**Robot coffee kiosk: product brief**

**Who needs it**
- An operator that runs unattended kiosks in malls, stations and lobbies, with its own attendants and fitters.
- A six-axis robot arm makes each drink behind glass. The show is part of the sale.

**What it does**
- Serves hot, milk and iced drinks, ordered by phone or card. A drink takes 90 s at most.
- Cup: paper, 350 ml, 90 mm rim, 110 mm high, nesting at 9 mm. It carries 150 cups.
- The arm handles 1 kg.

**Site**
- Indoors, 10 to 32 °C, insects about.
- Plot 1,100 wide by 1,250 mm deep, ceiling at 2,600 mm, everything included.
- Dry mass up to 350 kg; one person rolls it into place.
- 230 V, 16 A, IEC 60320 C20 inlet, at most 3,000 W.
- No water or drain connection: 19-litre bottles, with one spare on board.

**Must take these machines (width x depth x height, mm)**
- Coffee machine 286 x 472 x 549, 20 kg
- Ice maker 448 x 403 x 460, 20 kg
- Milk refrigerator 250 x 420 x 410

**Public safety**
- No customer can reach the arm or hot parts.
- Payment and pickup lie 600 to 1,250 mm above the floor.
- At the pickup point, a 100 N push by hand breaks nothing, and powered parts press with 75 N at most.
- Shut, the pickup point resists 150 N of forcing, also without power.
- 250 N at 1.5 m height doesn't tip the kiosk.

**Upkeep**
- Spills and leaks stay away from the electrics.
- An open service door stands 100 N at its edge.
- Fitters exchange any drive of the arm with hand tools, without soldering.

**Volume**
- 200 a year.

The designer's answer:

**What the numbers ask for**

The two counter-top machines are 734 mm wide together. Side by side they leave 46 mm in a 780 mm cell, so they fill the rear and the arm works in front of them. The refrigerator, water, waste and electrics go below. This gives a cabinet 890 wide and 1,100 deep, with a worktop at 885 mm.

The arm's worst case is stretched out level: 510 mm to the wrist's centre and 714 mm to the cup, with 1 kg there.

**Why the arm stands in a well**

The obvious place for the arm is on the worktop. Its shoulder axis would then lie at 1,035 mm. To set a cup in the pickup box straight from behind, the wrist's centre must be at about 999 mm and 106 mm to the side of the arm's axis. That is only 112 mm from the shoulder. With links of 240 and 270 mm and an elbow that bends 140°, the wrist comes no closer than 177 mm.

Sinking the foot 268 mm puts the shoulder at 767 mm and the wrist 255 mm away. The well is 440 mm across. Its floor falls by 2° to a drain, and a pedestal keeps the foot out of the wet. The worktop has a 10 mm upstand all round, so spills run into the well.

**Torque, joint by joint**

Estimated link masses give at the shoulder 1.8 x 0.12 + 1.6 x 0.25 + 1.0 x 0.43 + 1.6 x 0.54 + 0.5 x 0.66 + 1.0 x 0.714 = 2.95 kg m, or 29 N m. The large joint gives 22 N m rated, which is too little. A motor stack 6 mm longer gives 34 N m rated and 42 N m peak. The joint's brake holds 0.4 x 100 = 40 N m.

The elbow needs about 14 of its 22 N m. Forearm roll and wrist pitch need about 3 of their 5. The cup lies on the flange's axis, so the last joint carries little. The base turns about a vertical axis and only accelerates the arm.

All six joints are self-contained cartridges in two diameters, 70 and 55 mm: frameless motor, flat strain wave reducer with a crossed roller bearing, brake, encoder and driver board. Separate motor wiring would need dozens of cores through the joints. With a board in each joint, four cores pass through a 6 mm bore. Keyed couplings between the joints are meant to let a fitter exchange a cartridge with its tails.

The housings are milled from 6061 billet. The joint bores need machining anyway, and 200 of each don't repay casting tools. Base, caps and tool flange are turned. The covers carry no load and are printed in resin.

**150 cups under a low ceiling**

One stack of 150 would be 110 + 149 x 9 = 1,451 mm high, and the cell has 945 mm. Five fixed stacks would need five separators. I use five tubes on a turret over one separator. Over the deck a tube holds 37 cups, so the turret holds at least 185.

Five cams with two ledges let the stack down and strip off the lowest cup. They turn together through a ring gear. At 1,000 a year, their two-level shape is worth a mould in food-contact acetal. The separator's housing is printed, and its plates are laser-cut aluminium.

A free cup would drop about 250 mm to a seat on the worktop and topple. The fork waits 30 mm under the outlet and cuts the fall to about 100 mm.

**Two doors between customer and arm**

A single shutter would open straight into the cell, and a 160 x 172 mm opening admits a whole arm. Behind it I put a closed clear box with an inner door. The fork sets the cup down from behind, sinks and draws back. The inner door shuts, and only then does the shutter open. Safety relays keep the arm braked while the shutter is open, and an infrared curtain stops and reopens it over a hand.

The shutter runs on an 8 mm lead screw. That lead can be driven backwards, so a 0.3 N m brake holds it: 0.3 x 2π / 0.008 = 235 N. The inner door's screw locks itself.

**Frame, doors and skins**

The frame is welded from 40 x 40 x 2 mm tube, sawn and drilled in jigs. Skins, linings and brackets are laser-cut and bent, which needs no tools of their own. The worktop and well are 304.

Each door is a thin skin on a closed 25 mm box frame, since an open edge would twist. Two hooks draw it 2 mm onto a hollow seal. With the door open, 100 N at its edge puts 100 x 882 / 206 = 428 N into the check strap. A 4 mm doubler therefore carries each hinge into the box frame.

**Water, heat and wiring**

Bottles and bucket stand in a leak tray behind the rear door. Leak and level sensors stop the pump and the sale. The electrics sit in a closed steel case, and their leads pass through rubber membranes. Two fans blow into the lower compartment and a third draws out the cell. The ice maker's warm air leaves through its own duct in the rear door. Vents and fans have insect screens.

The main bought parts are the three machines, reducers, motors, brakes, shutter and door drives, casters, glass, power supplies and safety relays.

**Assembly and service**

1. Weld and coat the frame; fit casters, floor, electrics and refrigerator.
2. Fit the worktop with its well, then the arm, which is screwed from below.
3. Add the cup magazine, the machines, ceiling and screen.
4. Hang the doors, then close the sides and roof.

Three cup tubes come out at the front door and two at the rear. A wire rack stands on the worktop at the right.

**Check against the brief**

- Plot and height: met. Width is 978 mm, since the sign overhangs the left side by 85.6 mm and the rear door's locks stand out 2.8 mm at the right; depth is 1,109 mm and height 2,337 mm.
- Mass: met on paper. My estimate is 280 kg, but a tally of the pieces gives 314 kg, so it must be weighed. Rolling by one person: to be tested.
- Power: met, narrowly. With both supplies fully loaded at 90 % efficiency, 2,000 + 200 + 65 + (480 + 156) / 0.9 = 2,972 W. The 90 % is assumed, but the arm's breaker allows only 384 W, so (384 + 156) / 735 = 73.5 % is enough. The C20 inlet carries at most 13 of its 16 A.
- Payload 1 kg: met, 29 of 34 N m at the shoulder.
- Drink in 90 s: to be tested; I estimate 70 s.
- Phone or card: a card and code reader and a 4G router are fitted; ordering is to be tested.
- Cups: met, 185.
- Bottles and spare: met. One bottle fills only 19 / 0.35 = 54 cups, and then an attendant must move the suction lance.
- The three machines: met. The widths are summed above, the tallest takes 549 of 945 mm, both upper ones end on the worktop, and the refrigerator takes 410 of 417 mm under the arm's rails.
- Reach into the cell: to be proved on the first unit; the two doors and their interlock are there to prevent it.
- Heights: met. The reader spans 704 to 808 mm and the opening 937 to 1,109 mm.
- 100 N at the pickup point: to be tested. The hood walls see a nominal 34 MPa at their screw holes, and more at the holes' edges. A hole about doubles it to 68 MPa, next to acrylic's strength of some 70 MPa, so these walls are of polycarbonate, which yields before it cracks. It scratches sooner, and its cemented joint to the acrylic roof must be tested too.
- Pressing force: 50 N peak at the shutter and 30 N at the inner door, set by current; to be tested.
- Forcing: the brake holds 235 N; the motor's bearing and the shutter's carriage are to be tested at 150 N.
- Tipping: met. 2,750 N x 0.28 m / 1.5 m = 513 N with the casters turned inward and the mass central. At 250 N the mass may lie 0.14 m off centre.
- Open door, 100 N: the strap's eyelets are to be tested.
- Spills and leaks: to be tested. The leak tray holds under 8 litres, so a burst bottle would run over its 30 mm rim toward the electrics; to hold 19 litres round the bottles and bucket, the rim must be about 90 mm high.
- Room temperature: to be tested; I expect the cell about 4 K above the room.
- Drive exchange: to be tested. The couplings avoid soldering, but each half must pass its way with the cartridge's tail. At the forearm's roll joint this way is 11 mm wide, and the larger half, 9 x 7 mm, measures √(9² + 7²) = 11.4 mm across its corners. The forearm's coupling therefore has its smaller half on that side: 7 x 7 mm measures √(7² + 7²) = 9.9 mm and passes. The larger half goes through the 14 mm hole at the wrist pitch joint.

Three more weak spots stay open. The arm stands still while a customer takes a cup; the operator must say whether that wait counts in the 90 s. All six motors peaking together would draw about 9 A and trip the 8 A breaker, so the motion must be planned around that, with the joints' summed current capped below 8 A. The cup tubes stand so close that the loading fork touches the next tube if it is pushed fully home; its prongs must be 15 mm shorter.

design.py (build123d, millimetres) builds the pieces and their assembly, and ends with product, the parts list, where each made piece names the folder of its shop programs. Its other words: bodies: what moves as one, the first standing still; joins: how the copies of a body hold; joints: a tree, each at 0 in the pose drawn; stops: copies that meet at the end of a range; couples: gears, screws, belts and cables; cables: drawn only; order: each copy with the way it comes from, and how far; show: about six seconds of the product at work; slings: cloth or cord fast to two bodies; carries: the load of its use; yearly: how many are made in a year; spec: the ratings, loads, sizes and flows of such a product; drives: what moves each axis; tools: tool points with their payload. Part 1 of 6:

FILE: design.py
"""Robot coffee kiosk: steel cabinet, six-axis arm in a well of the worktop, cup magazine and pickup hatch."""
import math
from collections import defaultdict, namedtuple
from contextlib import contextmanager

from build123d import *


# ---------------------------------------------------------------- cabinet
WIDTH, DEPTH = 890, 1100
DOOR_Z, DOOR_R, DOOR_T, RIM = (85, 1880), 32, 1.5, 41
BOX = 25  # stiles and end rails close the rim into a box frame of this size
BOX_X, BOX_Z = WIDTH / 2 - BOX, (DOOR_Z[0] + BOX, DOOR_Z[1] - BOX)
SKIN_T, LINING_T, TOP_T = 1.2, 0.6, 1.5
EDGE_BREAK = 0.3  # by 45 degrees, on the cut edges that a hand meets, before coating
TUBE, TUBE_WALL, TUBE_R = 40, 2, 4  # frame of square tube
FRAME_X, FRAME_Y, FRAME_Z = 430, 515, (96, 1870)
INNER_X, INNER_Y = FRAME_X - TUBE, FRAME_Y - TUBE
POST_X, POST_Y = FRAME_X - TUBE / 2, FRAME_Y - TUBE / 2
PANEL_X = INNER_X - 2  # floor, worktop and ceiling slide in between the posts
FLOOR_Z = FRAME_Z[0] + TUBE + TOP_T
WORKTOP_Z, CEILING_Z = 885, FRAME_Z[1] - TUBE
ARM_X, ARM_Y, ARM_Z = -40, -200, 617  # the arm's foot
WELL_D, ARM_PLATE = 440, (200, 240, 10)
PEDESTAL, WELL_FLOOR_Z, WELL_FOOT_Z, FALL = (148, 12), ARM_Z - 3.5, ARM_Z - 14, 2  # the well's floor and the cup tray fall by so many degrees
ARM_PLATE_Z = ARM_Z - PEDESTAL[1] - ARM_PLATE[2]
ARM_RAIL_Y = (ARM_Y - 90, ARM_Y + 90)
LEVELS = (FRAME_Z[0] + TUBE / 2, ARM_PLATE_Z - TUBE / 2, WORKTOP_Z - TOP_T - TUBE / 2, FRAME_Z[1] - TUBE / 2)
FLOOR_RAIL_Y, WORKTOP_RAIL_Y, WORKTOP_Y, UPSTAND = (-POST_Y, -70, 215, POST_Y), (-455, 100, 455), (-INNER_Y, FRAME_Y - 10), 10
SIDE_HOLES, CROSS_HOLES = (-420, 0, 420), (-330, 0, 330)
SKIN_Y, POST_SCREW_Y, POST_SCREW_Z, LINING_SCREW_Z = 494, 487, (1200, 1520), (940, 1360, 1780)
WALL_PANEL = ((-440, 100), (WORKTOP_Z + 15, 1740))  # along the wall, and up
WINDOW_X, WINDOW_Z, GLASS_LAP, GLASS_T, TAPE_T = 405, (915, 1835), 12, 5, 1
GLASS_BACK = -TAPE_T - GLASS_T
CLIP_STUD, CLIP_T, CLIP_SPACER, PAD, PAD_T = 13, 2, 6, (18, 60), 1.5  # stud from the edge of the glass; pads carry the studs in the door
HINGE_X, HINGE_D, HINGE_Z = 436.75, 12, (250, 1000, 1700)  # weld-on hinges behind the door's edge
DOUBLER, DOUBLER_UP = (80, 34, 4), 18  # carries each hinge's socket into the box frame; its middle above the hinge's
ANGLE_Z, ANGLE_X, ANGLE_SCREW = (1150, 1560), (-220, 220), 16  # the glazing angles on the stiles and the top rail, and the depth of their screws
LOCK_Z, LOCK_BACK, HOOK_REACH, HORN_D = (455, 1360), 15, 23, 8
LOCK_D, LOCK_FLATS = 16, 14  # M16 barrel in a double-D cut-out
LOCK_Y = DOOR_T + LOCK_BACK - DEPTH / 2
HOOK_ROOM, KEEPER_T, KEEPER_SCREWS = (36.5, (-14, 33), 6), 8.5, [(-30.5, -22), (-30.5, 41)]  # behind the lock's axis, below and above it, beside the post
JAMB_T, JAMB_W, JAMB_END, JAMB_GAP = 3, 17, (17, 30), 5  # the jambs reach to within JAMB_GAP of the door's rim
HOLLOW_SEAL, SEAL_SQUEEZE = (8, 7.5, 1.2), 2  # width, height and wall of the D section
BUFFER_X, BUFFER_Z, BUFFER_L = -405, (380, 825), 33
CASTER_X, CASTER_Y, CASTER_H, CASTER_BOLTS, WHEEL_D, TRAIL = 325, 440, 90, 58, 50, 42
FAN_Y, FAN_Z, FAN_HOLES = -200, 400, 105
INLET_AT, DRAIN_R, DRAIN_ANGLE = (300, 200), 197, 120
EXHAUST_AT, ICE_VENT_AT, ICE_DUCT = (242, 1240), (-151, 1037), (330, 180, 48, 24)  # on the rear door, behind the machines' louvres; the duct's width, height, length and corner
STOP_AT, STOP_SUNK, DISH_D, DISH_PCD = (400, 780), 14, 76, 90  # on each side skin

# hatch and reader
HATCH_X, HATCH_Z, HATCH_OPEN, HATCH_FRAME, HATCH_T = -114, 937, (160, 172), (212, -21, 200), 10
RAIL_X, RAIL_W, RAIL_T, RAIL_Y, RAIL_HOLES = 97, 24, 15, -7, (-185, -40, 40, 185)
SHUTTER_T, SHUTTER_BACK, SHUTTER_TRAVEL, LEAD = 4, GLASS_BACK - 9, 190, 8
SCREW_BACK, BRACKET_T, SHELF_T, NUT_PCD, GUARD_AT = -38, 2, 4, 16, (-46, -35)
SHELF_Y, CUP_TRAY, TRAY_FLOOR, RIB_TOP = -24, (161, 128), 7.5, 9  # the tray is sunk below the opening
HOOD_T, HOOD_Y, INNER_BACK, INNER_TRAVEL, INNER_PLAY, INNER_SUNK = 5, 186, 116, 140, 0.4, 5  # the clear pickup box behind the hatch frame, and its inner door
INNER_LEAD_IN = 1.5  # by 45 degrees, on both edges of the tray's groove for the inner door
SLIDE_AT, SLIDE, DRIP_PAN, DRIP_PAN_Z = (-98, 98), (18, 24, 18, 30), (220, 66, 35), 560  # the slide's width, depth, foot and carriage
CARRIAGE_Y = SHELF_Y - 37
STEPPER_Y = CARRIAGE_Y - 9.5 - SHUTTER_TRAVEL - 2  # the motor's face
READER_AT, RECESS, RECESS_STUDS, CARD_AT = (272, 776), (262, 176, 32), (200, 196), (74, -20)

# header, screen and lamp
HEADER_W, HEADER_H, HEADER_R, HEADER_Y = 876, 334, 28, (-500, -370)
ROOF_Z, STRIP_Y, HEADER_NUT_Y = FRAME_Z[1] + SKIN_T, (9, 35), -460
MOUNTING_TAPE_W, MOUNTING_TAPE_T = 25, 1  # under the light strip
SIGN_AT, SIGN_LEAN, SIGN_T, SIGN_FACE_T = (-322, 52), 11.5, 5, 8
SIGN_SCREWS = [(-45, 60), (55, 60), (20, 200)]
SCREEN_X, SCREEN_Z, SCREEN, SCREEN_RAIL_Y, VESA, POST_SCREWS = -186, 1630, (360, 215, 26), -350, 75, 68
LAMP, LAMP_Y, LAMP_SCREWS = (280, 600, 10), -130, (240, 500)

# coffee machine, ice maker, rack and what stands below
BREWER_AT, BREWER, BREWER_FEET, SPOUT_Y = (-242, 150), (286, 350, 500), [(-100, 40), (100, 40), (-100, 250), (100, 250)], -60
ICE_AT, ICE, ICE_FEET = (151, 195), (448, 300, 460), [(-180, 30), (180, 30), (-180, 210), (180, 210)]
ICE_CHUTE = (-160, -55)
RACK_AT, RACK_RODS, ROD_D, RACK_H, RACK_FRAMES, HOOP = (340, -150), (58, 96), 6, 427, (45, 108, 238, 422), (24, 553)
ROD_FLARE = (35, 10, 10)  # angle, radius and straight length of each rod's tip
FRIDGE_AT, FRIDGE = (-255, -260), (250, 420, 410)
WATER_BRACKET, PUMP_AT, FILTER_AT = ((-20, 440), 140), (70, -86), (330, -86)  # along the left side rail and down from its top
TRAY_AT, TRAY, BUCKET_AT, BOTTLES, LEAK_AT = (0, 203), (760, 494, 30), (-115, 318), [(243, 312), (80, 94)], (-320, 60)
BUCKET_H, BOTTLE_H, LID_HOLES = 350, 490, [(-25, -95), (-65, -20), (65, -20)]
PLATE_X, PLATE_W, DIN_Y, IO_Y, IO_BOARD, IO_HOLES = 190, 380, (375, 225), 85, (180, 80), (170, 70)
CASE_X, CASE_H, CASE_D, CASE_LIP, PLINTH, CASE_COVER_T = (-290, 190), 460, 140, 16, 44, 1  # the closed case round the electrics
MILK_SENSOR_AT, COLLAR_H = (85, 357), 10  # on the refrigerator's back; the collars of the service holes
SWITCH_AT, HEADER_LEAD_AT = (160, -484), (60, -410)

# ---------------------------------------------------------------- cup magazine
CUP_RIM, CUP_TOP, CUP_FOOT, CUP_H, CUP_BEAD, CUP_PITCH = 90, 84, 60, 110, 3.5, 9
DROP_X, DROP_Y, SEAT_H = 218, -40, 17
STAND, STAND_Y, STAND_T, CHEEK_FLANGE = (264, 100, 315), 170, 2, 11  # width, depth, height; its back from the cup's axis
STAND_SCREWS, STAND_FEET, SENSOR_Z = [(x, y) for x in (-60, 60) for y in (122, 152)], (DROP_X - 112, DROP_X + 112), 70
PLATE_T, LOW_SPACER, HIGH_SPACER = 4, 36, 22
HOUSING_BACK, HOUSING_WALL, STACK_SENSOR_Z = 110, 2.4, 30  # the stack sensor looks through the housing's back at the lowest cup
CAM_PLATE_Z = PLATE_T + LOW_SPACER
DECK_Z = CAM_PLATE_Z + PLATE_T + HIGH_SPACER
POSTS = [(x, y) for x in (-58, 58) for y in (-60, 62)]
MODULE, RING_TEETH, CAM_TEETH, DRIVE_TEETH, GEAR_W, BACKLASH = 1, 100, 16, 32, 7, 0.15
CAM_R, DRIVE_R, DRIVE_ANGLE = MODULE * (RING_TEETH + CAM_TEETH) / 2, MODULE * (RING_TEETH + DRIVE_TEETH) / 2, 18
LEDGE_R, LEDGE_Z, PIN_D, CHUTE_D, RING_HUB = 15.6, 19, 4, 93, 97
LEDGE_STEP, KNIFE, STRIP_Z, FUNNEL, GLIDE_R, GLIDE_STEM, GLIDE_HOLE, TURRET_LIFT = 5.5, (17.4, 18.2), 10, 3.5, 137, 3.6, 3.5, 1
OUTLET_D, OUTLET_H, OUTLET_PCD, LEAD_NOTCH_X, DECK_RIM = 110, 42, 118, 34, 4
TUBES, TURRET_R, TURRET_D, TURRET_H, CUP_TUBE, HUB = 5, 88, 284, 25, (100, 2, 428), (40, 16, 28)
TUBE_PLAY, SOCKET_Z, INDEX_R, HOME_R, HALL_HOLES = 0.6, 10, 125, 6.2, [(0, -8), (0, 8)]
SLIT_Y, SLIT_Z, LOADING_FORK_AT = 42.3, (92, 95), (130, 480)  # two slits in each tube, just under the lowest rim; the fork that goes into them hangs in the front door
WORM_HOLES, MOTOR_BORE, MOTOR_FLAT = [(x, y) for x in (-9, 24) for y in (-9, 9)], 6.03, 2.5
STACKS = {"Front cup stack": 45, "Right cup stack": 22, "Left cup stack": 19, "Rear cup stack": 28}

# ---------------------------------------------------------------- arm
BASE_H, SHOULDER_H, UPPER_ARM, ROLL_AT, FOREARM, CUP_AT = 70, 150, 240, 110, 270, 72  # lengths
LEAN, RISE = 40, 25  # upper arm from upright, forearm from level
BASE_D, FOOT_D, FOOT_T, FOOT_PCD = 92, 140, 24, 120
BARREL_D, WRIST_D, NECK_D, BELL_D, BLEND, SEAM = 80, 68, 56, 66, 5, 2
SHOULDER_Z, SHOULDER_NECK, ELBOW_HALF, WRIST_Z, WRIST_NECK = (BASE_H + SEAM - SHOULDER_H, 48), 62, 34, (-55, 35), 92
WALL, FLOOR_T, PILOT_H, CAP_T = 6, 6, 1.5, 3
LINK_T, WAIST, SCOOP, COVER_T = 52, 56, 16, 7
BELL_L, ROOT_T, SIDE_Z, SIDE_W, FLANGE_T, TOOL_PCD = 62, 15, (-50, -37), 44, 10, 48
FORK_T, FORK_BORE, FORK_GAP, FORK_SCREWS = 6, 78, 74, [(x, 16) for x in (-20, -10, 0, 10, 20)]
HEAD_SHIFT, HEAD, HEAD_Z, FACE = -9, (86, 52, 79), 58, (80, 57)

# joint cartridges in two diameters, z = 0 on the housing's face and the output toward +z
Size = namedtuple("Size", "od ring_h out ring_pcd ring_m flange out_pcd out_m spline case stator rotor longer", defaults=[0])
LARGE = Size(od=70, ring_h=28, out=34, ring_pcd=62, ring_m=3, flange=52, out_pcd=42, out_m=4, spline=50, case=55, stator=50, rotor=29)
SMALL = Size(od=55, ring_h=24, out=30, ring_pcd=49, ring_m=2.5, flange=41, out_pcd=32, out_m=3, spline=37, case=43, stator=38, rotor=23)
STRONG = LARGE._replace(longer=6)  # the shoulder's motor has a longer stack
FIT, PRESS = 0.04, 0.02  # play of the links' pilots and of bonded seats; undersize of the holes for pressed dowels
CENTRING = 0.01  # play of the two pilots that centre the rotor in the reducer
ELBOW_NECK, WRIST_FACE = ROLL_AT - SMALL.out, WRIST_Z[1] - 1 - SMALL.out
CASE_FLANGE, PLATE_TOP, STATOR_Z, ROTOR_Z, BEARING_Z, CASE_END = 3, 6, (-18, -2), (-16, -4), (-25, 0), -26
BEARING, SHAFT_END, SHAFT_FLAT, SHAFT_BORE, SHAFT_Z, ROTOR_BORE = (12, 21, 5), 11.5, 5.35, 9, (-38.5, 13), 14  # ball bearing 6801, sealed on both sides
BEARING_SEAT, JOURNAL, FLOAT = (BEARING[1] - 0.01) / 2, BEARING[0] + 0.005, 0.2  # K7 and k5; the front bearing has room along the axis
SHAFT_SEAL, TUBE_SEAL, O_RING = (55, 63, 5), (8, 12, 3), (134, 2)
WEAR_SLEEVE, TRACK_L = (55, 55.56, 10), 34  # the lip's track on a neck, and its shoulder from the neck's face
CAP_SPIGOT, CAP_CORD, CAP_GROOVE = 4.5, 1.5, (-3.2, -1.2)  # the O-ring on each cap's spigot
COVER_SEAL, COVER_GROOVE = 3, 2  # a square sponge strip under each cover, and the depth of its groove
COVER_CLEAR = 3.1  # ISO 273 coarse for M2.5, in the long printed cover of the upper arm
BRAKE_END, ENCODER_Z, BOARD_Z, BOARD_D, BOARD_BORE, BOARD_T, BOARD_PCD, LEAD_R = -36, (-43.5, -42), -45.5, 42, 8, 1.6, 33, 15.5
RING_FACE = ENCODER_Z[1] + 0.5  # the encoder's air gap
STOP_LIP = 0.5  # each encoder ring goes onto its shaft as far as this lip
WIRE_TUBE, WIRE_TUBE_Z = (8, 6), (RING_FACE + STOP_LIP, 27)  # outside and bore; it butts on a step in the flexspline
BUS_PADS = {"in": [(4.4, 17.6), (8.8, 16.4), (12.4, 14), (15.2, 11.2)], "out": [(4.4, 13.6), (8.8, 12.4), (12.4, 11.2), (15.2, 8.4)]}  # 48 V, ground and the CAN pair, on the board
POWER_PADS = BUS_PADS["in"][:2] + BUS_PADS["out"][:2]
MOTOR_PLUG_X, MOTOR_PLUG_H, COUPLING = -15.7, 8.1, (25, 9, 7)  # JST EH, mated

PITCH = {2.5: 0.45, 3: 0.5, 4: 0.7, 5: 0.8, 6: 1, 8: 1.25, 12: 1}
CLEAR = {2.5: 2.9, 3: 3.4, 4: 4.5, 5: 5.5, 6: 6.6, 8: 9}
CLINCH_HOLE, RIVET_HOLE = 5.4, 6  # for an M4 self-clinching nut and an M4 blind rivet nut
FRAME_CLEAR, ACCESS_HOLE = 5.5, 9  # for M4 screws into the welded frame, and for their heads through a tube's near wall
SENSOR_CLEAR = 12.5
CUT = Mode.SUBTRACT
MIDDLE = [(0, 0)]


# ================================================================ features
def polar(r, angle):
    return r * math.cos(math.radians(angle)), r * math.sin(math.radians(angle))


def circle_of(d, count, start=0):
    return [polar(d / 2, start + 360 * k / count) for k in range(count)]


def corners(w, h, x=0, y=0):
    return [(x + i * w / 2, y + j * h / 2) for i in (-1, 1) for j in (-1, 1)]


def span(size, middle=0):
    return middle - size / 2, middle + size / 2


def prism(sketch, z, plane=Plane.XY, mode=Mode.ADD):
    extrude(plane.offset(z[0]) * sketch, amount=z[1] - z[0], dir=plane.z_dir, mode=mode)


def block(x, y, z, r=0, plane=Plane.XY, mode=Mode.ADD):
    with BuildSketch() as s:
        with Locations((sum(x) / 2, sum(y) / 2)):
            RectangleRounded(x[1] - x[0], y[1] - y[0], r) if r else Rectangle(x[1] - x[0], y[1] - y[0])
    prism(s.sketch, z, plane, mode)


def boss(d, z, at=MIDDLE, plane=Plane.XY, mode=Mode.ADD):
    with BuildSketch() as s:
        with Locations(*at):
            Circle(d / 2)
    prism(s.sketch, sorted(z), plane, mode)


def holes(d, z, at=MIDDLE, plane=Plane.XY):
    boss(d, z, at, plane, CUT)


def tapped(d, z, at=MIDDLE, plane=Plane.XY):
    """A blind thread from z[0] to z[1], drilled three pitches deeper."""
    holes(d, z, at, plane)
    holes(round(d - PITCH[d], 2), (z[1], z[1] + math.copysign(3 * PITCH[d], z[1] - z[0])), at, plane)


def countersunk(d, z, at):
    """Clearance holes with the cone of an ISO 10642 head at z[1]."""
    holes(CLEAR[d], z, at)
    with Locations(*[(x, y, z[1]) for x, y in at]):
        Cone(0, 1.12 * d, 1.12 * d, align=(Align.CENTER, Align.CENTER, Align.MAX), mode=CUT)


def slots(length, width, z, at):
    with BuildSketch() as s:
        with Locations(*at):
            SlotOverall(length, width)
    prism(s.sketch, z, mode=CUT)


def outline(points):
    """A face through points (x, y), or (x, y, radius) where the corner is round."""
    with BuildSketch() as s:
        with BuildLine():
            Polyline(*[p[:2] for p in points], close=True)
        make_face()
        for p in points:
            if len(p) > 2:
                fillet(s.vertices().sort_by_distance((*p[:2], 0))[0], p[2])
    return s.sketch


def mirrored(half):
    """The points of an outline's right half, followed by its left half."""
    return half + [(-p[0], *p[1:]) for p in half[::-1]]


def turned(profile, mode=Mode.ADD):
    revolve(Plane.XZ * outline(profile), Axis.Z, mode=mode)


def folded(line, t, r=None):
    """The section of a sheet that is bent along its middle line, with inside radius r."""
    with BuildSketch() as s:
        with BuildLine():
            FilletPolyline(*line, radius=(r or t) + t / 2)
        trace(line_width=t)
    return s.sketch


def channel(width, height, t):
    return folded([(t / 2 - width / 2, height), (t / 2 - width / 2, t / 2), (width / 2 - t / 2, t / 2), (width / 2 - t / 2, height)], t)


def gear(teeth, start=0):
    """Involute teeth, pressure angle 20 degrees, the first one centred on the angle start."""
    pitch, alpha = MODULE * teeth / 2, math.radians(20)
    base, root, tip = pitch * math.cos(alpha), pitch - 1.25 * MODULE, pitch + MODULE
    involute = lambda r: math.sqrt(max(r / base, 1) ** 2 - 1) - math.acos(min(base / r, 1))
    half = lambda r: math.degrees((math.pi * MODULE / 2 - BACKLASH) / (2 * pitch) + involute(pitch) - involute(r))
    radii = (root, (root + tip) / 2, tip)
    with BuildLine() as tooth:
        ThreePointArc(*[polar(r, -half(r)) for r in radii])
        ThreePointArc(*[polar(tip, side * half(tip)) for side in (-1, 0, 1)])
        ThreePointArc(*[polar(r, half(r)) for r in radii[::-1]])
        Line(polar(root, half(root)), polar(root, 360 / teeth - half(root)))
    return Face(Wire([edge.rotate(Axis.Z, start + 360 * k / teeth) for k in range(teeth) for edge in tooth.edges()]))


def hexagon(across_flats):
    with BuildSketch() as s:
        RegularPolygon(across_flats / 2, 6, major_radius=False)
    return s.sketch


def ring(outer, inner, z, edge=0):
    with BuildPart() as p:
        boss(outer, z)
        holes(inner, z)
        if edge:
            chamfer(p.edges().filter_by(GeomType.CIRCLE), edge)
    return p.part


def plate(x, y, t, *drilled, r=2):
    """A flat blank with groups of holes (diameter, places)."""
    with BuildPart() as p:
        block(x, y, (0, t), r)
        for d, at in drilled:
            holes(d, (0, t), at)
    return p.part


# ================================================================ standard parts
def cap_screw(d, length):
    head, key = {2.5: (4.5, 2), 3: (5.5, 2.5), 4: (7, 3), 5: (8.5, 4), 6: (10, 5), 8: (13, 6)}[d]
    with BuildPart() as p:
        boss(d, (-length, 0))
        boss(head, (0, d))
        prism(hexagon(key), (0.45 * d, d), mode=CUT)
    return p.part


def button_screw(d, length):
    head, high, key = {2.5: (4.7, 1.3, 1.5), 3: (5.7, 1.65, 2), 4: (7.6, 2.2, 2.5)}[d]
    with BuildPart() as p:
        turned([(0, -length), (d / 2, -length), (d / 2, 0), (head / 2, 0), (head / 2, 0.3 * high), (0.27 * head, high), (0, high)])
        prism(hexagon(key), (0.3 * high, high), mode=CUT)
    return p.part


def countersunk_screw(d, length):
    with BuildPart() as p:
        turned([(0, -length), (d / 2, -length), (d / 2, -0.62 * d), (1.12 * d, 0), (0, 0)])
        prism(hexagon(d / 2 + 0.5), (-0.4 * d, 0), mode=CUT)
    return p.part


def set_screw_m3(length):
    with BuildPart() as p:
        boss(3, (-length, 0))
        prism(hexagon(1.5), (-2, 0), mode=CUT)
    return p.part


def nut(d, across_flats, high):
    with BuildPart() as p:
        prism(hexagon(across_flats), (0, high))
        holes(d, (0, high))
    return p.part


def make_clinch_nut():
    with BuildPart() as p:
        turned([(2, -0.9), (CLINCH_HOLE / 2, -0.9), (CLINCH_HOLE / 2, 0), (3.95, 0), (3.95, 2), (2, 2)])
    return p.part


def dowel(d, length):
    with BuildPart() as p:
        boss(d, (0, length))
        chamfer(p.edges().filter_by(GeomType.CIRCLE), 0.3)
    return p.part


def slug(d, length):
    """A clinch stud or a disc magnet."""
    with BuildPart() as p:
        boss(d, (0, length))
    return p.part


# ================================================================ frame
def tube(z, across_x=(), across_y=()):
    """Square tube along z, with holes (diameter, offset, z, wall: -1, 1 or 0 for both) across x and across y."""
    with BuildPart() as p:
        block(span(TUBE), span(TUBE), z, TUBE_R)
        block(span(TUBE - 2 * TUBE_WALL), span(TUBE - 2 * TUBE_WALL), z, TUBE_R - TUBE_WALL, mode=CUT)
        for plane, way, row in ((Plane.YZ, 1, across_x), (Plane.XZ, -1, across_y)):
            for d, offset, at, wall in row:
                holes(d, (0, way * wall * TUBE) if wall else (-TUBE, TUBE), [(offset, at)], plane)
    return p.part


def post(side, locks=()):
    outer = [(RIVET_HOLE, POST_Y - POST_SCREW_Y, z, side) for z in POST_SCREW_Z]
    keeper = [(d, POST_Y + LOCK_Y - x, z + y, wall) for z in locks for x, y in KEEPER_SCREWS for d, wall in ((FRAME_CLEAR, side), (ACCESS_HOLE, -side))]
    return tube(FRAME_Z, outer + keeper, [(RIVET_HOLE, 0, z, 1) for z in LINING_SCREW_Z])


def make_hinge_post():
    return post(1)


def make_lock_post():
    return post(-1, LOCK_Z)


def make_side_rail():
    return tube(span(2 * INNER_Y), [(RIVET_HOLE, 0, y, 1) for y in SIDE_HOLES], [(RIVET_HOLE, 0, y, 1) for y in SIDE_HOLES])


def make_cross_rail():
    return tube(span(2 * INNER_X), (), [(RIVET_HOLE, 0, x, 0) for x in (*CROSS_HOLES, STAND_FEET[0])])


def make_screen_rail():
    return tube(span(2 * INNER_X), [(14, 0, HEADER_LEAD_AT[0], 0)], [(RIVET_HOLE, 0, x, 1) for x in CROSS_HOLES] + [(RIVET_HOLE, 0, x, -1) for x in span(POST_SCREWS, SCREEN_X)])


def make_arm_rail():
    return tube(span(2 * INNER_X), [(RIVET_HOLE, 0, x, -1) for x in span(PLATE_W - 60, PLATE_X)])


def make_caster_plate():
    reach = (FRAME_X - CASTER_X - 10, FRAME_Y - CASTER_Y - 10)
    return plate(span(2 * reach[0]), span(2 * reach[1]), FRAME_Z[0] - CASTER_H, (CLEAR[6], corners(CASTER_BOLTS, CASTER_BOLTS)), r=6)


FOOT_BOLTS, FOOT_DOWELS = circle_of(FOOT_PCD, 4, 45), circle_of(FOOT_PCD, 2)


def make_arm_plate():
    w, d, t = ARM_PLATE
    return plate(span(w), span(d - 40), t, (CLEAR[8], FOOT_BOLTS), (6 - PRESS, FOOT_DOWELS), (50, MIDDLE), r=8)


HANGER_X, HANGER_H = (-127, 5), 65


def make_cable_hanger():
    (tip, back), t = HANGER_X, 3
    with BuildPart() as p:
        prism(folded([(tip, t / 2 - HANGER_H), (back - t / 2, t / 2 - HANGER_H), (back - t / 2, -t / 2), (back - 30, -t / 2)], t), span(24), Plane.XZ)
    return p.part


JAMB_X, JAMB_Z = WIDTH / 2 - DOOR_T - JAMB_GAP, (DOOR_Z[0] + DOOR_T + JAMB_GAP, DOOR_Z[1] - DOOR_T - JAMB_GAP)
UPRIGHT_Z = (JAMB_Z[0] + JAMB_END[1], JAMB_Z[1] - JAMB_END[1])


def make_hinge_jamb():
    return plate((JAMB_X - JAMB_W, JAMB_X - DOUBLER[2]), UPRIGHT_Z, JAMB_T, r=0)


def make_lock_jamb():
    _, (below, above), wide = HOOK_ROOM
    with BuildPart() as p:
        block((-JAMB_X, JAMB_W - JAMB_X), UPRIGHT_Z, (0, JAMB_T))
        for z in LOCK_Z:
            block((-FRAME_X - wide, -FRAME_X), (z + below, z + above), (0, JAMB_T), 2.5, mode=CUT)
    return p.part


def make_jamb_end():
    wide, high = JAMB_END
    with BuildPart() as p:
        prism(outline(mirrored([(JAMB_X, 0, DOOR_R - DOOR_T - JAMB_GAP), (JAMB_X, high), (JAMB_X - JAMB_W, high), (JAMB_X - JAMB_W, wide, DOOR_R - DOOR_T - JAMB_GAP - wide)])), (0, JAMB_T))
    return p.part


KEEPER_X, KEEPER_Z = (LOCK_Y + SKIN_Y + 0.5, LOCK_Y + FRAME_Y), (KEEPER_SCREWS[0][1] - 6, KEEPER_SCREWS[1][1] + 6)


def make_keeper():
    """A box that shuts the hook in against the post, with the horn that it catches; x forward from the lock's axis."""
    deep, high, wide = HOOK_ROOM
    with BuildPart() as p:
        block(KEEPER_X, KEEPER_Z, (0, KEEPER_T))
        block((-deep, 0), high, (0, wide), 3, mode=CUT)
        boss(HORN_D, (0, wide), [(-HOOK_REACH, 0)])
        holes(4, (0, KEEPER_T), KEEPER_SCREWS)
    return p.part


def make_caster_top():
    with BuildPart() as p:
        block(span(73), span(73), (CASTER_H - 4, CASTER_H), 6)
        holes(7, (0, CASTER_H), corners(CASTER_BOLTS, CASTER_BOLTS))
        turned([(0, 72), (12, 72), (12, 75), (8, 75), (8, 79), (24, 79), (24, CASTER_H - 4), (0, CASTER_H - 4)])
    return p.part


def make_caster_body():
    with BuildPart() as p:
        prism(outline([(-36, 79), (34, 79, 6), (TRAIL + 20, WHEEL_D / 2 - 2, 14), (TRAIL - 6, 4, 12), (18, 24), (18, 40), (-30, 40), (-36, 62, 8)]), span(40), Plane.XZ)
        block((16, 80), span(26), (0, 53), mode=CUT)
        block((-23, 15), span(44), (44, 70), mode=CUT)
        turned([(0, 71.9), (12.1, 71.9), (12.1, 75.1), (8.1, 75.1), (8.1, 79), (0, 79)], CUT)
        boss(8, span(30), [(TRAIL, WHEEL_D / 2)], Plane.XZ)
        for d, z in ((40, (15, 34)), (16, (34, 70)), (36, (49, 58))):
            boss(d, z, [(-4, 0)])
    return p.part


def make_caster_wheel():
    with BuildPart() as p:
        turned([(4.05, -12.8), (WHEEL_D / 2, -12.8, 3), (WHEEL_D / 2, 12.8, 3), (4.05, 12.8)])
    return p.part


# ================================================================ panels
def shifted(points, by):
    return [(x + by[0], y + by[1]) for x, y in points]


FLOOR_SCREWS = [(x, y) for x in CROSS_HOLES[::2] for y in span(2 * POST_Y)] + [(CROSS_HOLES[2], FLOOR_RAIL_Y[1])]
FRIDGE_FEET, PUMP_FEET, FILTER_FEET, SWITCH_FEET = [(FRIDGE[0] / 2 + 12, y) for y in (10, 150)], corners(76, 40), [(-50, 0), (50, 0)], [(-15, 21), (15, 21)]
FRIDGE_SCREWS = shifted(FRIDGE_FEET, FRIDGE_AT)
SWITCH_SCREWS = [(side * x, side * y) for side in (1, -1) for x, y in shifted(SWITCH_FEET, SWITCH_AT)]
PLATE_Y = ARM_RAIL_Y[0] - TUBE / 2
PLATE_FEET = [(x, PLATE_Y - 18) for x in span(PLATE_W - 60, PLATE_X)]


def make_floor():
    return plate(span(2 * PANEL_X), span(2 * FRAME_Y - 4), TOP_T, (FRAME_CLEAR, FLOOR_SCREWS), (4, PLATE_FEET), (CLINCH_HOLE, FRIDGE_SCREWS + SWITCH_SCREWS))


WORKTOP_SCREWS = [(x, y) for x in CROSS_HOLES[::2] for y in WORKTOP_RAIL_Y[:1]] + [(0, y) for y in WORKTOP_RAIL_Y[:2]]
RACK_FEET = [(0, -66), (0, 66)]
MACHINE_SCREWS = shifted(BREWER_FEET, BREWER_AT) + shifted(ICE_FEET, ICE_AT)
STAND_BOLTS, STAND_RAIL_SCREWS = ([(x, y) for x in STAND_FEET] for y in (DROP_Y + 90, WORKTOP_RAIL_Y[1]))
SERVICE_Y, SERVICE_D, BAY_H = 330, 60, COLLAR_H + 4
SERVICE_HOLES = [(BREWER_AT[0], SERVICE_Y), (ICE_AT[0], SERVICE_Y), (DROP_X + LEAD_NOTCH_X, DROP_Y + STAND_Y + 20)]


def make_worktop():
    """Turned up all round, so that spills run into the well; the corners are sealed with silicone."""
    t, (front, rear) = TOP_T, WORKTOP_Y
    with BuildPart() as p:
        prism(channel(2 * PANEL_X, t + UPSTAND, t), (2 * t - rear, -front - 2 * t), Plane.XZ)
        prism(Pos((front + rear) / 2, 0) * channel(rear - front, t + UPSTAND, t), span(2 * PANEL_X - 4 * t), Plane.YZ)
        for d, at in ((WELL_D - 2 * SKIN_T, [(ARM_X, ARM_Y)]), (CLEAR[6], MACHINE_SCREWS), (FRAME_CLEAR, WORKTOP_SCREWS + STAND_RAIL_SCREWS),
                      (CLEAR[4], STAND_BOLTS + shifted(RACK_FEET, RACK_AT) + [(DROP_X, DROP_Y)]), (SERVICE_D, SERVICE_HOLES[:2]), (24, SERVICE_HOLES[2:])):
            holes(d, (0, t), at)
    return p.part


def make_well_wall():
    with BuildPart() as p:
        with BuildSketch(Plane.XZ):
            with Locations((WELL_D / 2, 0)):
                Rectangle(SKIN_T, WORKTOP_Z - TOP_T - WELL_FOOT_Z, align=(Align.MAX, Align.MIN))
        revolve(axis=Axis.Z, revolution_arc=359.9)
    return p.part


def make_well_floor():
    """Welded into the wall at a slant, with the drain at its lowest."""
    with BuildPart() as p:
        boss(WELL_D - 2 * SKIN_T - 0.1, (-TOP_T, 0))
        holes(PEDESTAL[0] + 0.3, (-TOP_T, 0))
        holes(20.5, (-TOP_T, 0), [(DRAIN_R, 0)])
    return p.part


def make_pedestal():
    """The arm's level seat, which stands out of the well's floor all round."""
    d, t = PEDESTAL
    with BuildPart() as p:
        boss(d, (0, t))
        for size, at in ((CLEAR[8], FOOT_BOLTS), (7, FOOT_DOWELS), (50, MIDDLE)):
            holes(size, (0, t), at)
    return p.part


SKIN_SCREWS = [(y, z) for y in SIDE_HOLES for z in LEVELS] + [(y, z) for y in span(2 * POST_SCREW_Y) for z in POST_SCREW_Z]
FAN_SCREWS = corners(FAN_HOLES, FAN_HOLES, FAN_Y, FAN_Z)
DISH_SCREWS = circle_of(DISH_PCD, 3, 90)


def fan_slots(x, y):
    slots(84, 5, (0, SKIN_T), [(x, y + 9 * k) for k in range(-5, 6)])


def make_side_skin():
    with BuildPart() as p:
        block(span(2 * SKIN_Y), FRAME_Z, (0, SKIN_T), 2)
        holes(FRAME_CLEAR, (0, SKIN_T), SKIN_SCREWS)
        holes(CLEAR[4], (0, SKIN_T), FAN_SCREWS + shifted(DISH_SCREWS, STOP_AT))
        holes(DISH_D, (0, SKIN_T), [STOP_AT])
        fan_slots(FAN_Y, FAN_Z)
    return p.part


DISH = [(11.15, -STOP_SUNK - 3), (DISH_D / 2 + 2, -STOP_SUNK - 3), (DISH_D / 2 + 2, -8), (DISH_PCD / 2 + 6, -8), (DISH_PCD / 2 + 6, 0), (DISH_D / 2, 0), (DISH_D / 2 - 6, -STOP_SUNK), (11.15, -STOP_SUNK)]


def make_stop_dish():  # sinks a 22 mm stop button (IEC 60947-5-1) into the side
    with BuildPart() as p:
        turned(DISH)
        holes(4, (-8, 0), DISH_SCREWS)
    return p.part


MESH_T, VENTS = 0.5, ((660, 8), (CEILING_Z - 24, 3))  # lowest slot and rows, below the worktop and above the lining


def make_fan_mesh():
    return plate(span(120), span(120), MESH_T, (CLEAR[4], corners(FAN_HOLES, FAN_HOLES)), r=6)


def vent_mesh(rows):
    return plate(span(580), (-10, 16 * rows - 6), MESH_T)


def make_side_lining():
    with BuildPart() as p:
        prism(channel(2 * INNER_Y, 30, LINING_T), (-CEILING_Z + 1, -WORKTOP_Z), Plane.XZ)
        holes(FRAME_CLEAR, span(2 * FRAME_Y), [(z, TUBE / 2) for z in LINING_SCREW_Z], Plane.YZ)
    return p.part


def make_wall_panel():
    """A wipe-clean panel on the left lining, beside the spout."""
    return plate(*WALL_PANEL, 1, r=6)


CEILING_SCREWS = [(x, y) for x in CROSS_HOLES for y in span(2 * POST_Y)]
POST_BOLTS = [(x, SCREEN_RAIL_Y) for x in span(POST_SCREWS, SCREEN_X)]
LAMP_BOLTS = corners(*LAMP_SCREWS, 0, LAMP_Y)
SCREEN_LEAD_AT = (SCREEN_X, SCREEN_RAIL_Y + 30)
RISER_AT = (-366, 440)  # the corner where the leads rise to the roof


def make_ceiling():
    t, back, cornice = LINING_T, FRAME_Y - 2, 36
    with BuildPart() as p:
        prism(folded([(t / 2 - PANEL_X, -cornice), (t / 2 - PANEL_X, -t / 2), (PANEL_X - t / 2, -t / 2), (PANEL_X - t / 2, -cornice)], t), (2 * t - back, back), Plane.XZ)
        prism(folded([(back - 20, -t / 2), (back - t / 2, -t / 2), (back - t / 2, -cornice)], t), span(2 * PANEL_X - 4 * t), Plane.YZ)
        for d, at in ((FRAME_CLEAR, CEILING_SCREWS + POST_BOLTS), (CLEAR[4], LAMP_BOLTS), (14, [SCREEN_LEAD_AT]), (40, [(0, LAMP_Y)]), (24, [RISER_AT])):
            holes(d, (-t, 0), at)
    return p.part


ROOF_SCREWS = [(x, y) for x in span(2 * POST_X) for y in SIDE_HOLES[1:]] + [(0, POST_Y)]
HEADER_SCREWS = [(x, SCREEN_RAIL_Y) for x in CROSS_HOLES]
HEADER_NUTS = [(x, HEADER_NUT_Y) for x in CROSS_HOLES[::2]]


def make_roof():
    return plate(span(2 * FRAME_X), span(DEPTH - 2 * (DOOR_T + RIM) - 3), SKIN_T, (FRAME_CLEAR, ROOF_SCREWS + HEADER_SCREWS), (CLEAR[4], HEADER_NUTS), (14, [HEADER_LEAD_AT]), r=TUBE_R)


WATER_SCREWS = shifted([(y, x) for x, y in PUMP_FEET], PUMP_AT), shifted(FILTER_FEET, FILTER_AT)


def make_water_bracket():
    t, (along, high) = TOP_T, WATER_BRACKET
    with BuildPart() as p:
        prism(folded([(t / 2, 6 - TUBE), (t / 2, t / 2), (-high, t / 2)], t), along, Plane.YZ)
        holes(FRAME_CLEAR, (-t, 0), [(y, -TUBE / 2) for y in SIDE_HOLES[1:]], Plane.XZ)
        for at in WATER_SCREWS:
            holes(CLINCH_HOLE, (0, t), at)
    return p.part


def make_leak_tray():
    w, d, h = TRAY
    with BuildPart() as p:
        prism(channel(d, h, 1), span(w - 2), Plane.YZ)
    return p.part


def make_tray_end():
    return plate(span(TRAY[1]), (0, TRAY[2]), 1)


# ================================================================ doors: x across, y up, z outward from the skin's inner face
def make_front_skin():
    with BuildPart() as p:
        block(span(WIDTH), DOOR_Z, (0, DOOR_T), DOOR_R)
        block(span(2 * WINDOW_X), WINDOW_Z, (0, DOOR_T), 2, mode=CUT)
        block(span(RECESS[0] + 0.6, READER_AT[0]), span(RECESS[1] + 0.6, READER_AT[1]), (0, DOOR_T), RECESS[2] + 0.3, mode=CUT)
    return p.part


def make_rear_skin():
    with BuildPart() as p:
        block(span(WIDTH), DOOR_Z, (0, SKIN_T), DOOR_R)
        slots(120, 6, (0, SKIN_T), [(x, z + 16 * k) for x in (-220, -75, 75, 220) for z, rows in VENTS for k in range(rows)])
        slots(140, 6, (0, SKIN_T), shifted([(x, y) for x in span(150) for y in range(-70, 71, 10)], ICE_VENT_AT))
        fan_slots(*EXHAUST_AT)
        holes(CLEAR[4], (0, SKIN_T), corners(FAN_HOLES, FAN_HOLES, *EXHAUST_AT))
        block(span(32, INLET_AT[0]), span(24, INLET_AT[1]), (0, SKIN_T), 2, mode=CUT)  # IEC 60320 C20 inlet
        holes(CLEAR[3], (0, SKIN_T), [(x, INLET_AT[1]) for x in span(42, INLET_AT[0])])
    return p.part


def make_rear_lining():
    w, h, _, r = ICE_DUCT
    with BuildPart() as p:
        block(span(2 * INNER_X + 20), (WORKTOP_Z - 20, CEILING_Z - 42), (0, LINING_T), 2)
        block(span(w + 4, ICE_VENT_AT[0]), span(h + 4, ICE_VENT_AT[1]), (0, LINING_T), r + 2, mode=CUT)
        block(span(124, EXHAUST_AT[0]), span(124, EXHAUST_AT[1]), (0, LINING_T), 8, mode=CUT)
    return p.part


def make_ice_duct():
    """One of the two halves that lead the ice maker's warm air straight out through the door."""
    w, h, length, r = ICE_DUCT
    x, y = (w - SKIN_T) / 2, (h - SKIN_T) / 2
    with BuildPart() as p:
        prism(folded([(-x, 0.1), (-x, y), (x, y), (x, 0.1)], SKIN_T, r - SKIN_T), (0, length))
    return p.part


def hollow_seal(w, h, r):
    """A hollow D section, standing on z = 0 along a rectangle with round corners."""
    wide, high, wall = HOLLOW_SEAL
    with BuildSketch() as path:
        RectangleRounded(w, h, r)
    with BuildPart() as p:
        with BuildSketch(Plane.XZ.offset(h / 2 - r)):
            for inset, mode in ((0, Mode.ADD), (wall, CUT)):
                half, middle = wide / 2 - inset, high - wide / 2
                with BuildLine():
                    Polyline((w / 2 - half, middle), (w / 2 - half, inset), (w / 2 + half, inset), (w / 2 + half, middle))
                    ThreePointArc((w / 2 + half, middle), (w / 2, high - inset), (w / 2 - half, middle))
                make_face(mode=mode)
        sweep(path=path.face().outer_wire())
    return p.part


def make_duct_seal():
    """Pushed onto the duct's edge; the ice maker's back squeezes its bulb as the door shuts."""
    w, h, _, r = (size - SKIN_T * share for size, share in zip(ICE_DUCT, (1, 1, 0, 0.5)))
    with BuildPart() as p:
        for grow, mode in ((3, Mode.ADD), (0.5, CUT), (-0.5, Mode.ADD), (-3, CUT)):
            block(span(w + 2 * grow), span(h + 2 * grow), (-8, 0), r + grow, mode=mode)
        add(hollow_seal(w, h, r))
    return p.part


def rim_section(side):
    x, low, high = side * (WIDTH - DOOR_T) / 2, DOOR_Z[0] + DOOR_T / 2, DOOR_Z[1] - DOOR_T / 2
    return folded([(side * 0.2, low), (x, low), (x, high), (side * 0.2, high)], DOOR_T, DOOR_R - DOOR_T)


def make_hinge_rim():
    with BuildPart() as p:
        prism(rim_section(1), (-RIM, 0))
    return p.part


def double_d(play=0):
    with BuildSketch() as s:
        Circle((LOCK_D + play) / 2)
        Rectangle(LOCK_FLATS + play, 2 * LOCK_D, mode=Mode.INTERSECT)
    return s.sketch


def make_lock_rim():
    with BuildPart() as p:
        prism(rim_section(-1), (-RIM, 0))
        for z in LOCK_Z:
            prism(Pos(z, -LOCK_BACK) * double_d(0.2), (-WIDTH, 0), Plane.YZ, CUT)
    return p.part


def inside_rim():
    block(span(WIDTH - 2 * DOOR_T), (DOOR_Z[0] + DOOR_T, DOOR_Z[1] - DOOR_T), (-RIM, 0), DOOR_R - DOOR_T, mode=Mode.INTERSECT)


def stile(side):
    """An angle between skin and rim; its back runs on into the door's corners, and presses on the seal."""
    t, rim = DOOR_T, WIDTH / 2 - DOOR_T
    prism(folded([(side * (BOX_X + t / 2), 0), (side * (BOX_X + t / 2), t / 2 - BOX), (side * rim, t / 2 - BOX)], t), (-BOX_Z[1], -BOX_Z[0]), Plane.XZ)
    block(sorted((side * (BOX_X + 2 * t), side * rim)), DOOR_Z, (-BOX, t - BOX))
    inside_rim()
    holes(CLINCH_HOLE, span(2 * BOX_X + 4 * t), [(z, -ANGLE_SCREW) for z in ANGLE_Z], Plane.YZ)


def make_hinge_stile():
    long, _, t = DOUBLER
    with BuildPart() as p:
        stile(1)
        for z in HINGE_Z:
            block((WIDTH / 2 - DOOR_T - t - 0.1, WIDTH / 2), span(long + 0.4, z + DOUBLER_UP), (-BOX, 0), mode=CUT)
    return p.part


def make_lock_stile():
    """Each lock has a window for its nut and hook, and a hole for the hook's screw."""
    with BuildPart() as p:
        stile(-1)
        for z in LOCK_Z:
            block((-WIDTH / 2 - 5, 1.5 - FRAME_X), (z - 26, z + 40), (-BOX, 0), 3, mode=CUT)
        holes(ACCESS_HOLE, (-FRAME_X, 0), [(z, -LOCK_BACK) for z in LOCK_Z], Plane.YZ)
    return p.part


def make_door_rail():
    """As it lies at the top of a door; turned round, it is the bottom rail."""
    t, wall = DOOR_T, BOX_Z[1] + DOOR_T / 2
    with BuildPart() as p:
        prism(folded([(wall, 0), (wall, t / 2 - BOX), (DOOR_Z[1] - t, t / 2 - BOX)], t), span(2 * BOX_X + 4 * t), Plane.YZ)
        inside_rim()
        holes(CLINCH_HOLE, (-BOX_Z[1] - t, -BOX_Z[1]), [(x, -ANGLE_SCREW) for x in ANGLE_X], Plane.XZ)
    return p.part


def make_hinge_doubler():
    long, wide, t = DOUBLER
    return plate(span(long), (0, wide), t, r=0)


def make_hinge_pin():
    with BuildPart() as p:
        turned([(0, -40), (HINGE_D / 2, -40, 4), (HINGE_D / 2, 0), (3.5, 0), (3.5, 21), (2.5, 22), (0, 22)])
        block((FRAME_X - HINGE_X, 0), span(4), (-34, -2))
    return p.part


def make_hinge_socket():
    with BuildPart() as p:
        boss(HINGE_D, (0, 40))
        fillet(p.edges().sort_by(Axis.Z)[-1], 4)
        block((0, WIDTH / 2 - DOOR_T - HINGE_X), (DOUBLER[1] - RIM, 0), span(32, DOUBLER_UP))
        holes(7.1, (0, 24))
    return p.part

def make_lock_barrel():
    with BuildPart() as p:
        turned([(0, 0), (10, 0), (10, 1), (9, 2), (0, 2)])
        prism(Rot(0, 0, 90) * double_d(), (-9, 0))
        holes(10.1, (-9, 2))
    return p.part


def lock_core(head):
    with BuildPart() as p:
        turned([(0, -10), (6, -10), (6, -9.05), (5, -9.05), (5, 2.05), (8, 2.05), *head])
        block(span(6), span(6), (-12.8, -10))
        block(span(6), span(1.5), (0, 12), mode=CUT)  # keyway
        holes(4, (-12.8, -4))
    return p.part


def make_front_lock_core():
    return lock_core([(3, 12), (0, 12)])


def make_rear_lock_core():
    return lock_core([(8, 2.8), (0, 2.8)])


def make_lock_hook():
    """The tooth's straight edge is a ramp that draws the door in by 2 mm, and the throat holds the horn both ways."""
    tooth, throat, top = -HOOK_REACH - HORN_D / 2, HORN_D / 2 + 0.5 - HOOK_REACH, HORN_D / 2
    with BuildPart() as p:
        prism(outline([(9, -9, 8), (9, 13, 8), (tooth - 7, 13, 6), (tooth - 7, -2, 10), (tooth - 4, -12, 1.5), (tooth, -12, 1.5), (tooth, top, 3), (throat, top, 3), (throat, -3, 2), (-9, -9, 6)]), (0, 3))
        block(span(6.2), span(6.2), (0, 3), mode=CUT)
    return p.part


def make_door_seal():
    """Stuck on the jambs' faces; the back of the door's box frame squeezes it by SEAL_SQUEEZE, which is what the hooks draw."""
    inset = DOOR_T + JAMB_GAP + JAMB_W - HOLLOW_SEAL[0] / 2
    return hollow_seal(WIDTH - 2 * inset, DOOR_Z[1] - DOOR_Z[0] - 2 * inset, DOOR_R - inset)


def make_door_buffer():
    """The locks draw it 1 mm against the post."""
    with BuildPart() as p:
        turned([(0, 0), (7.5, 0), (7.5, 10), (5.5, BUFFER_L, 1), (0, BUFFER_L)])
        holes(4, (0, 8))
    return p.part


DOOR_OPEN, STRAP_Z, STRAP_T = 110, BOX_Z[0] + 11, 1.5
HINGE_Y = DOOR_T + RIM - DEPTH / 2
STRAP_ENDS = ((40, -FRAME_Y - PAD_T - STRAP_T / 2), (70, DOOR_T - DEPTH / 2 + PAD_T + STRAP_T / 2))  # on the frame and on the door


def make_door_strap():
    """Folded double in the shut door, and taut when the door has opened by DOOR_OPEN."""
    (x0, y0), (x1, y1) = STRAP_ENDS
    r, opened = (y0 - y1) / 2, Vector(x1 - HINGE_X, y1 - HINGE_Y).rotate(Axis.Z, DOOR_OPEN) + Vector(HINGE_X, HINGE_Y)
    fold = round(((opened - Vector(x0, y0)).length - math.pi * r + x0 + x1) / 2)
    with BuildPart() as p:
        with BuildSketch(Plane.XY.offset(-10)):
            with BuildLine():
                Line((x0 - 14, y0), (fold, y0))
                ThreePointArc((fold, y0), (fold + r, y0 - r), (fold, y1))
                Line((fold, y1), (x1 - 14, y1))
            trace(line_width=STRAP_T)
        extrude(amount=20, dir=(0, 0, 1))
        for x, y in STRAP_ENDS:
            holes(CLEAR[4], span(4, -y), [(x, 0)], Plane.XZ)
    return p.part


GLASS_X, GLASS_Z = span(2 * (WINDOW_X + GLASS_LAP)), (WINDOW_Z[0] - GLASS_LAP, BOX_Z[1] - 3)
FRAME_SCREWS = [(x, RAIL_Y + y) for x in span(2 * RAIL_X) for y in RAIL_HOLES[2:]]


def make_window():
    with BuildPart() as p:
        block(GLASS_X, GLASS_Z, (0, GLASS_T), 3)
        block(span(HATCH_OPEN[0] + 2, HATCH_X), (HATCH_Z - 1, HATCH_Z + HATCH_OPEN[1] + 1), (0, GLASS_T), 6, mode=CUT)
        holes(8, (0, GLASS_T), shifted(FRAME_SCREWS, (HATCH_X, HATCH_Z)))
    return p.part


def make_glazing_tape():
    """Foam of 1.5, which the glass squeezes by a third."""
    with BuildPart() as p:
        block(GLASS_X, (GLASS_Z[0], WINDOW_Z[1] + GLASS_LAP), (-0.5, TAPE_T), 3)
        block(span(2 * WINDOW_X + 2), (WINDOW_Z[0] - 1, WINDOW_Z[1] + 1), (-0.5, TAPE_T), mode=CUT)
    return p.part


def make_glazing_clip():
    return plate((-8, CLIP_STUD + 12), span(PAD[1]), CLIP_T, (CLEAR[4], MIDDLE), r=3)


def make_glazing_angle():
    """Screwed to the box frame's inner wall, with x toward the window."""
    t, over = DOOR_T, -PAD_T - CLIP_SPACER - DOOR_T / 2
    with BuildPart() as p:
        prism(folded([(t / 2, 2 - BOX), (t / 2, over), (BOX_X - WINDOW_X, over)], t), span(PAD[1]), Plane.XZ)
        holes(CLEAR[4], (0, t), [(0, -ANGLE_SCREW)], Plane.YZ)
    return p.part


def make_clip_pad():
    """Foam of 2.2, which the clip squeezes to 1.5."""
    return plate((CLIP_STUD + 1, CLIP_STUD + 11), span(PAD[1] - 10), 2.2, r=1)


def make_setting_block():  # carries the pane's lower edge
    return plate((-8, CLIP_STUD), span(PAD[1]), CLIP_SPACER, (CLEAR[4], MIDDLE))


def make_stud_pad():
    return plate(span(PAD[0]), span(PAD[1]), PAD_T, (4, MIDDLE))


# ---- hatch: the origin is the middle of the opening's lower edge
def make_hatch_frame():
    with BuildPart() as p:
        block(span(HATCH_FRAME[0]), HATCH_FRAME[1:], (0, HATCH_T), 16)
        block(span(HATCH_OPEN[0]), (0, HATCH_OPEN[1]), (0, HATCH_T), 3, mode=CUT)
        tapped(3, (0, 7), FRAME_SCREWS)
    return p.part


RAIL_L = RAIL_HOLES[-1] * 2 + 36
RAIL_SECTION = [(8, 0), (8 - RAIL_W, 0), (8 - RAIL_W, -4.7), (-7, -4.7), (-7, -9.3), (8 - RAIL_W, -9.3), (8 - RAIL_W, -RAIL_T), (8, -RAIL_T)]


def make_shutter_rail():
    with BuildPart() as p:
        prism(outline(RAIL_SECTION), span(RAIL_L), Plane.XZ)
        holes(CLEAR[4], (-RAIL_T, 0), [(0, y) for y in RAIL_HOLES])
    return p.part


CARRIAGE_SCREWS, NUT_SCREWS, GUARD_HOLES = [(x, SHELF_Y - 20) for x in span(32)], circle_of(NUT_PCD, 2), circle_of(22, 2)


def make_shutter():
    edge = RAIL_X - 7.3
    with BuildPart() as p:
        prism(outline(mirrored([(28, SHELF_Y - 32, 3), (28, -10, 3), (edge, -10, 3), (edge, HATCH_OPEN[1] + 12, 3)])), (0, SHUTTER_T))
        holes(CLEAR[4], (0, SHUTTER_T), CARRIAGE_SCREWS)
    return p.part


def make_shutter_carriage():
    t, under = BRACKET_T, Plane.XZ.offset(-CARRIAGE_Y - BRACKET_T)
    with BuildPart() as p:
        prism(folded([(SHELF_Y - SHELF_T, SHUTTER_BACK - t / 2), (CARRIAGE_Y + t / 2, SHUTTER_BACK - t / 2), (CARRIAGE_Y + t / 2, SCREW_BACK - 14)], t), (GUARD_AT[0] - 22, 24), Plane.YZ)
        holes(CLEAR[4], (SHUTTER_BACK - t, SHUTTER_BACK), CARRIAGE_SCREWS)
        holes(10.5, (0, t), [(0, SCREW_BACK)], under)
        block(span(NUT_PCD + CLEAR[3]), span(CLEAR[3], SCREW_BACK), (0, t), 1.6, under, CUT)
        holes(CLEAR[4], (0, t), shifted(GUARD_HOLES, GUARD_AT), under)
    return p.part


STEPPER_STUDS = [(x, STEPPER_Y - 20) for x in span(64)]


def make_stepper_bracket():
    t, top = BRACKET_T, Plane.XZ.offset(-STEPPER_Y - BRACKET_T)
    with BuildPart() as p:
        prism(folded([(STEPPER_Y - 32, -PAD_T - t / 2), (STEPPER_Y + t / 2, -PAD_T - t / 2), (STEPPER_Y + t / 2, SCREW_BACK - 22)], t), span(80), Plane.YZ)
        holes(CLEAR[4], (-PAD_T - t, 0), STEPPER_STUDS)
        holes(22.3, (0, t), [(0, SCREW_BACK)], top)  # NEMA 17 face
        holes(CLEAR[3], (0, t), corners(31, 31, 0, SCREW_BACK), top)
    return p.part


def make_stepper():
    with BuildPart() as p:
        block(span(42), span(42), (-40, 0), 5)
        boss(40, (-70, -40))  # the brake
        boss(22, (0, 2))
        holes(8.1, (-30, 2))
        holes(3, (-5, 0), corners(31, 31))
    return p.part


def make_lead_screw():  # Tr8x8
    with BuildPart() as p:
        boss(8, (-29.9, SHELF_Y - STEPPER_Y - 8))
    return p.part


def make_lead_nut():
    with BuildPart() as p:
        turned([(4.05, -9.5), (5.1, -9.5), (5.1, 2), (11, 2), (11, 6), (4.05, 6)])
        holes(3, (2, 6), NUT_SCREWS)
    return p.part


SHELF_BACK, SHELF_CUP = GLASS_BACK - RAIL_T, -68
TRAY_FRONT, TRAY_SCREWS = SHUTTER_BACK - 0.5, [(x, z) for x in span(CUP_TRAY[0] - 13) for z in (-52, -86)]
SLIDE_SCREWS = [(0, y) for y in span(14)]
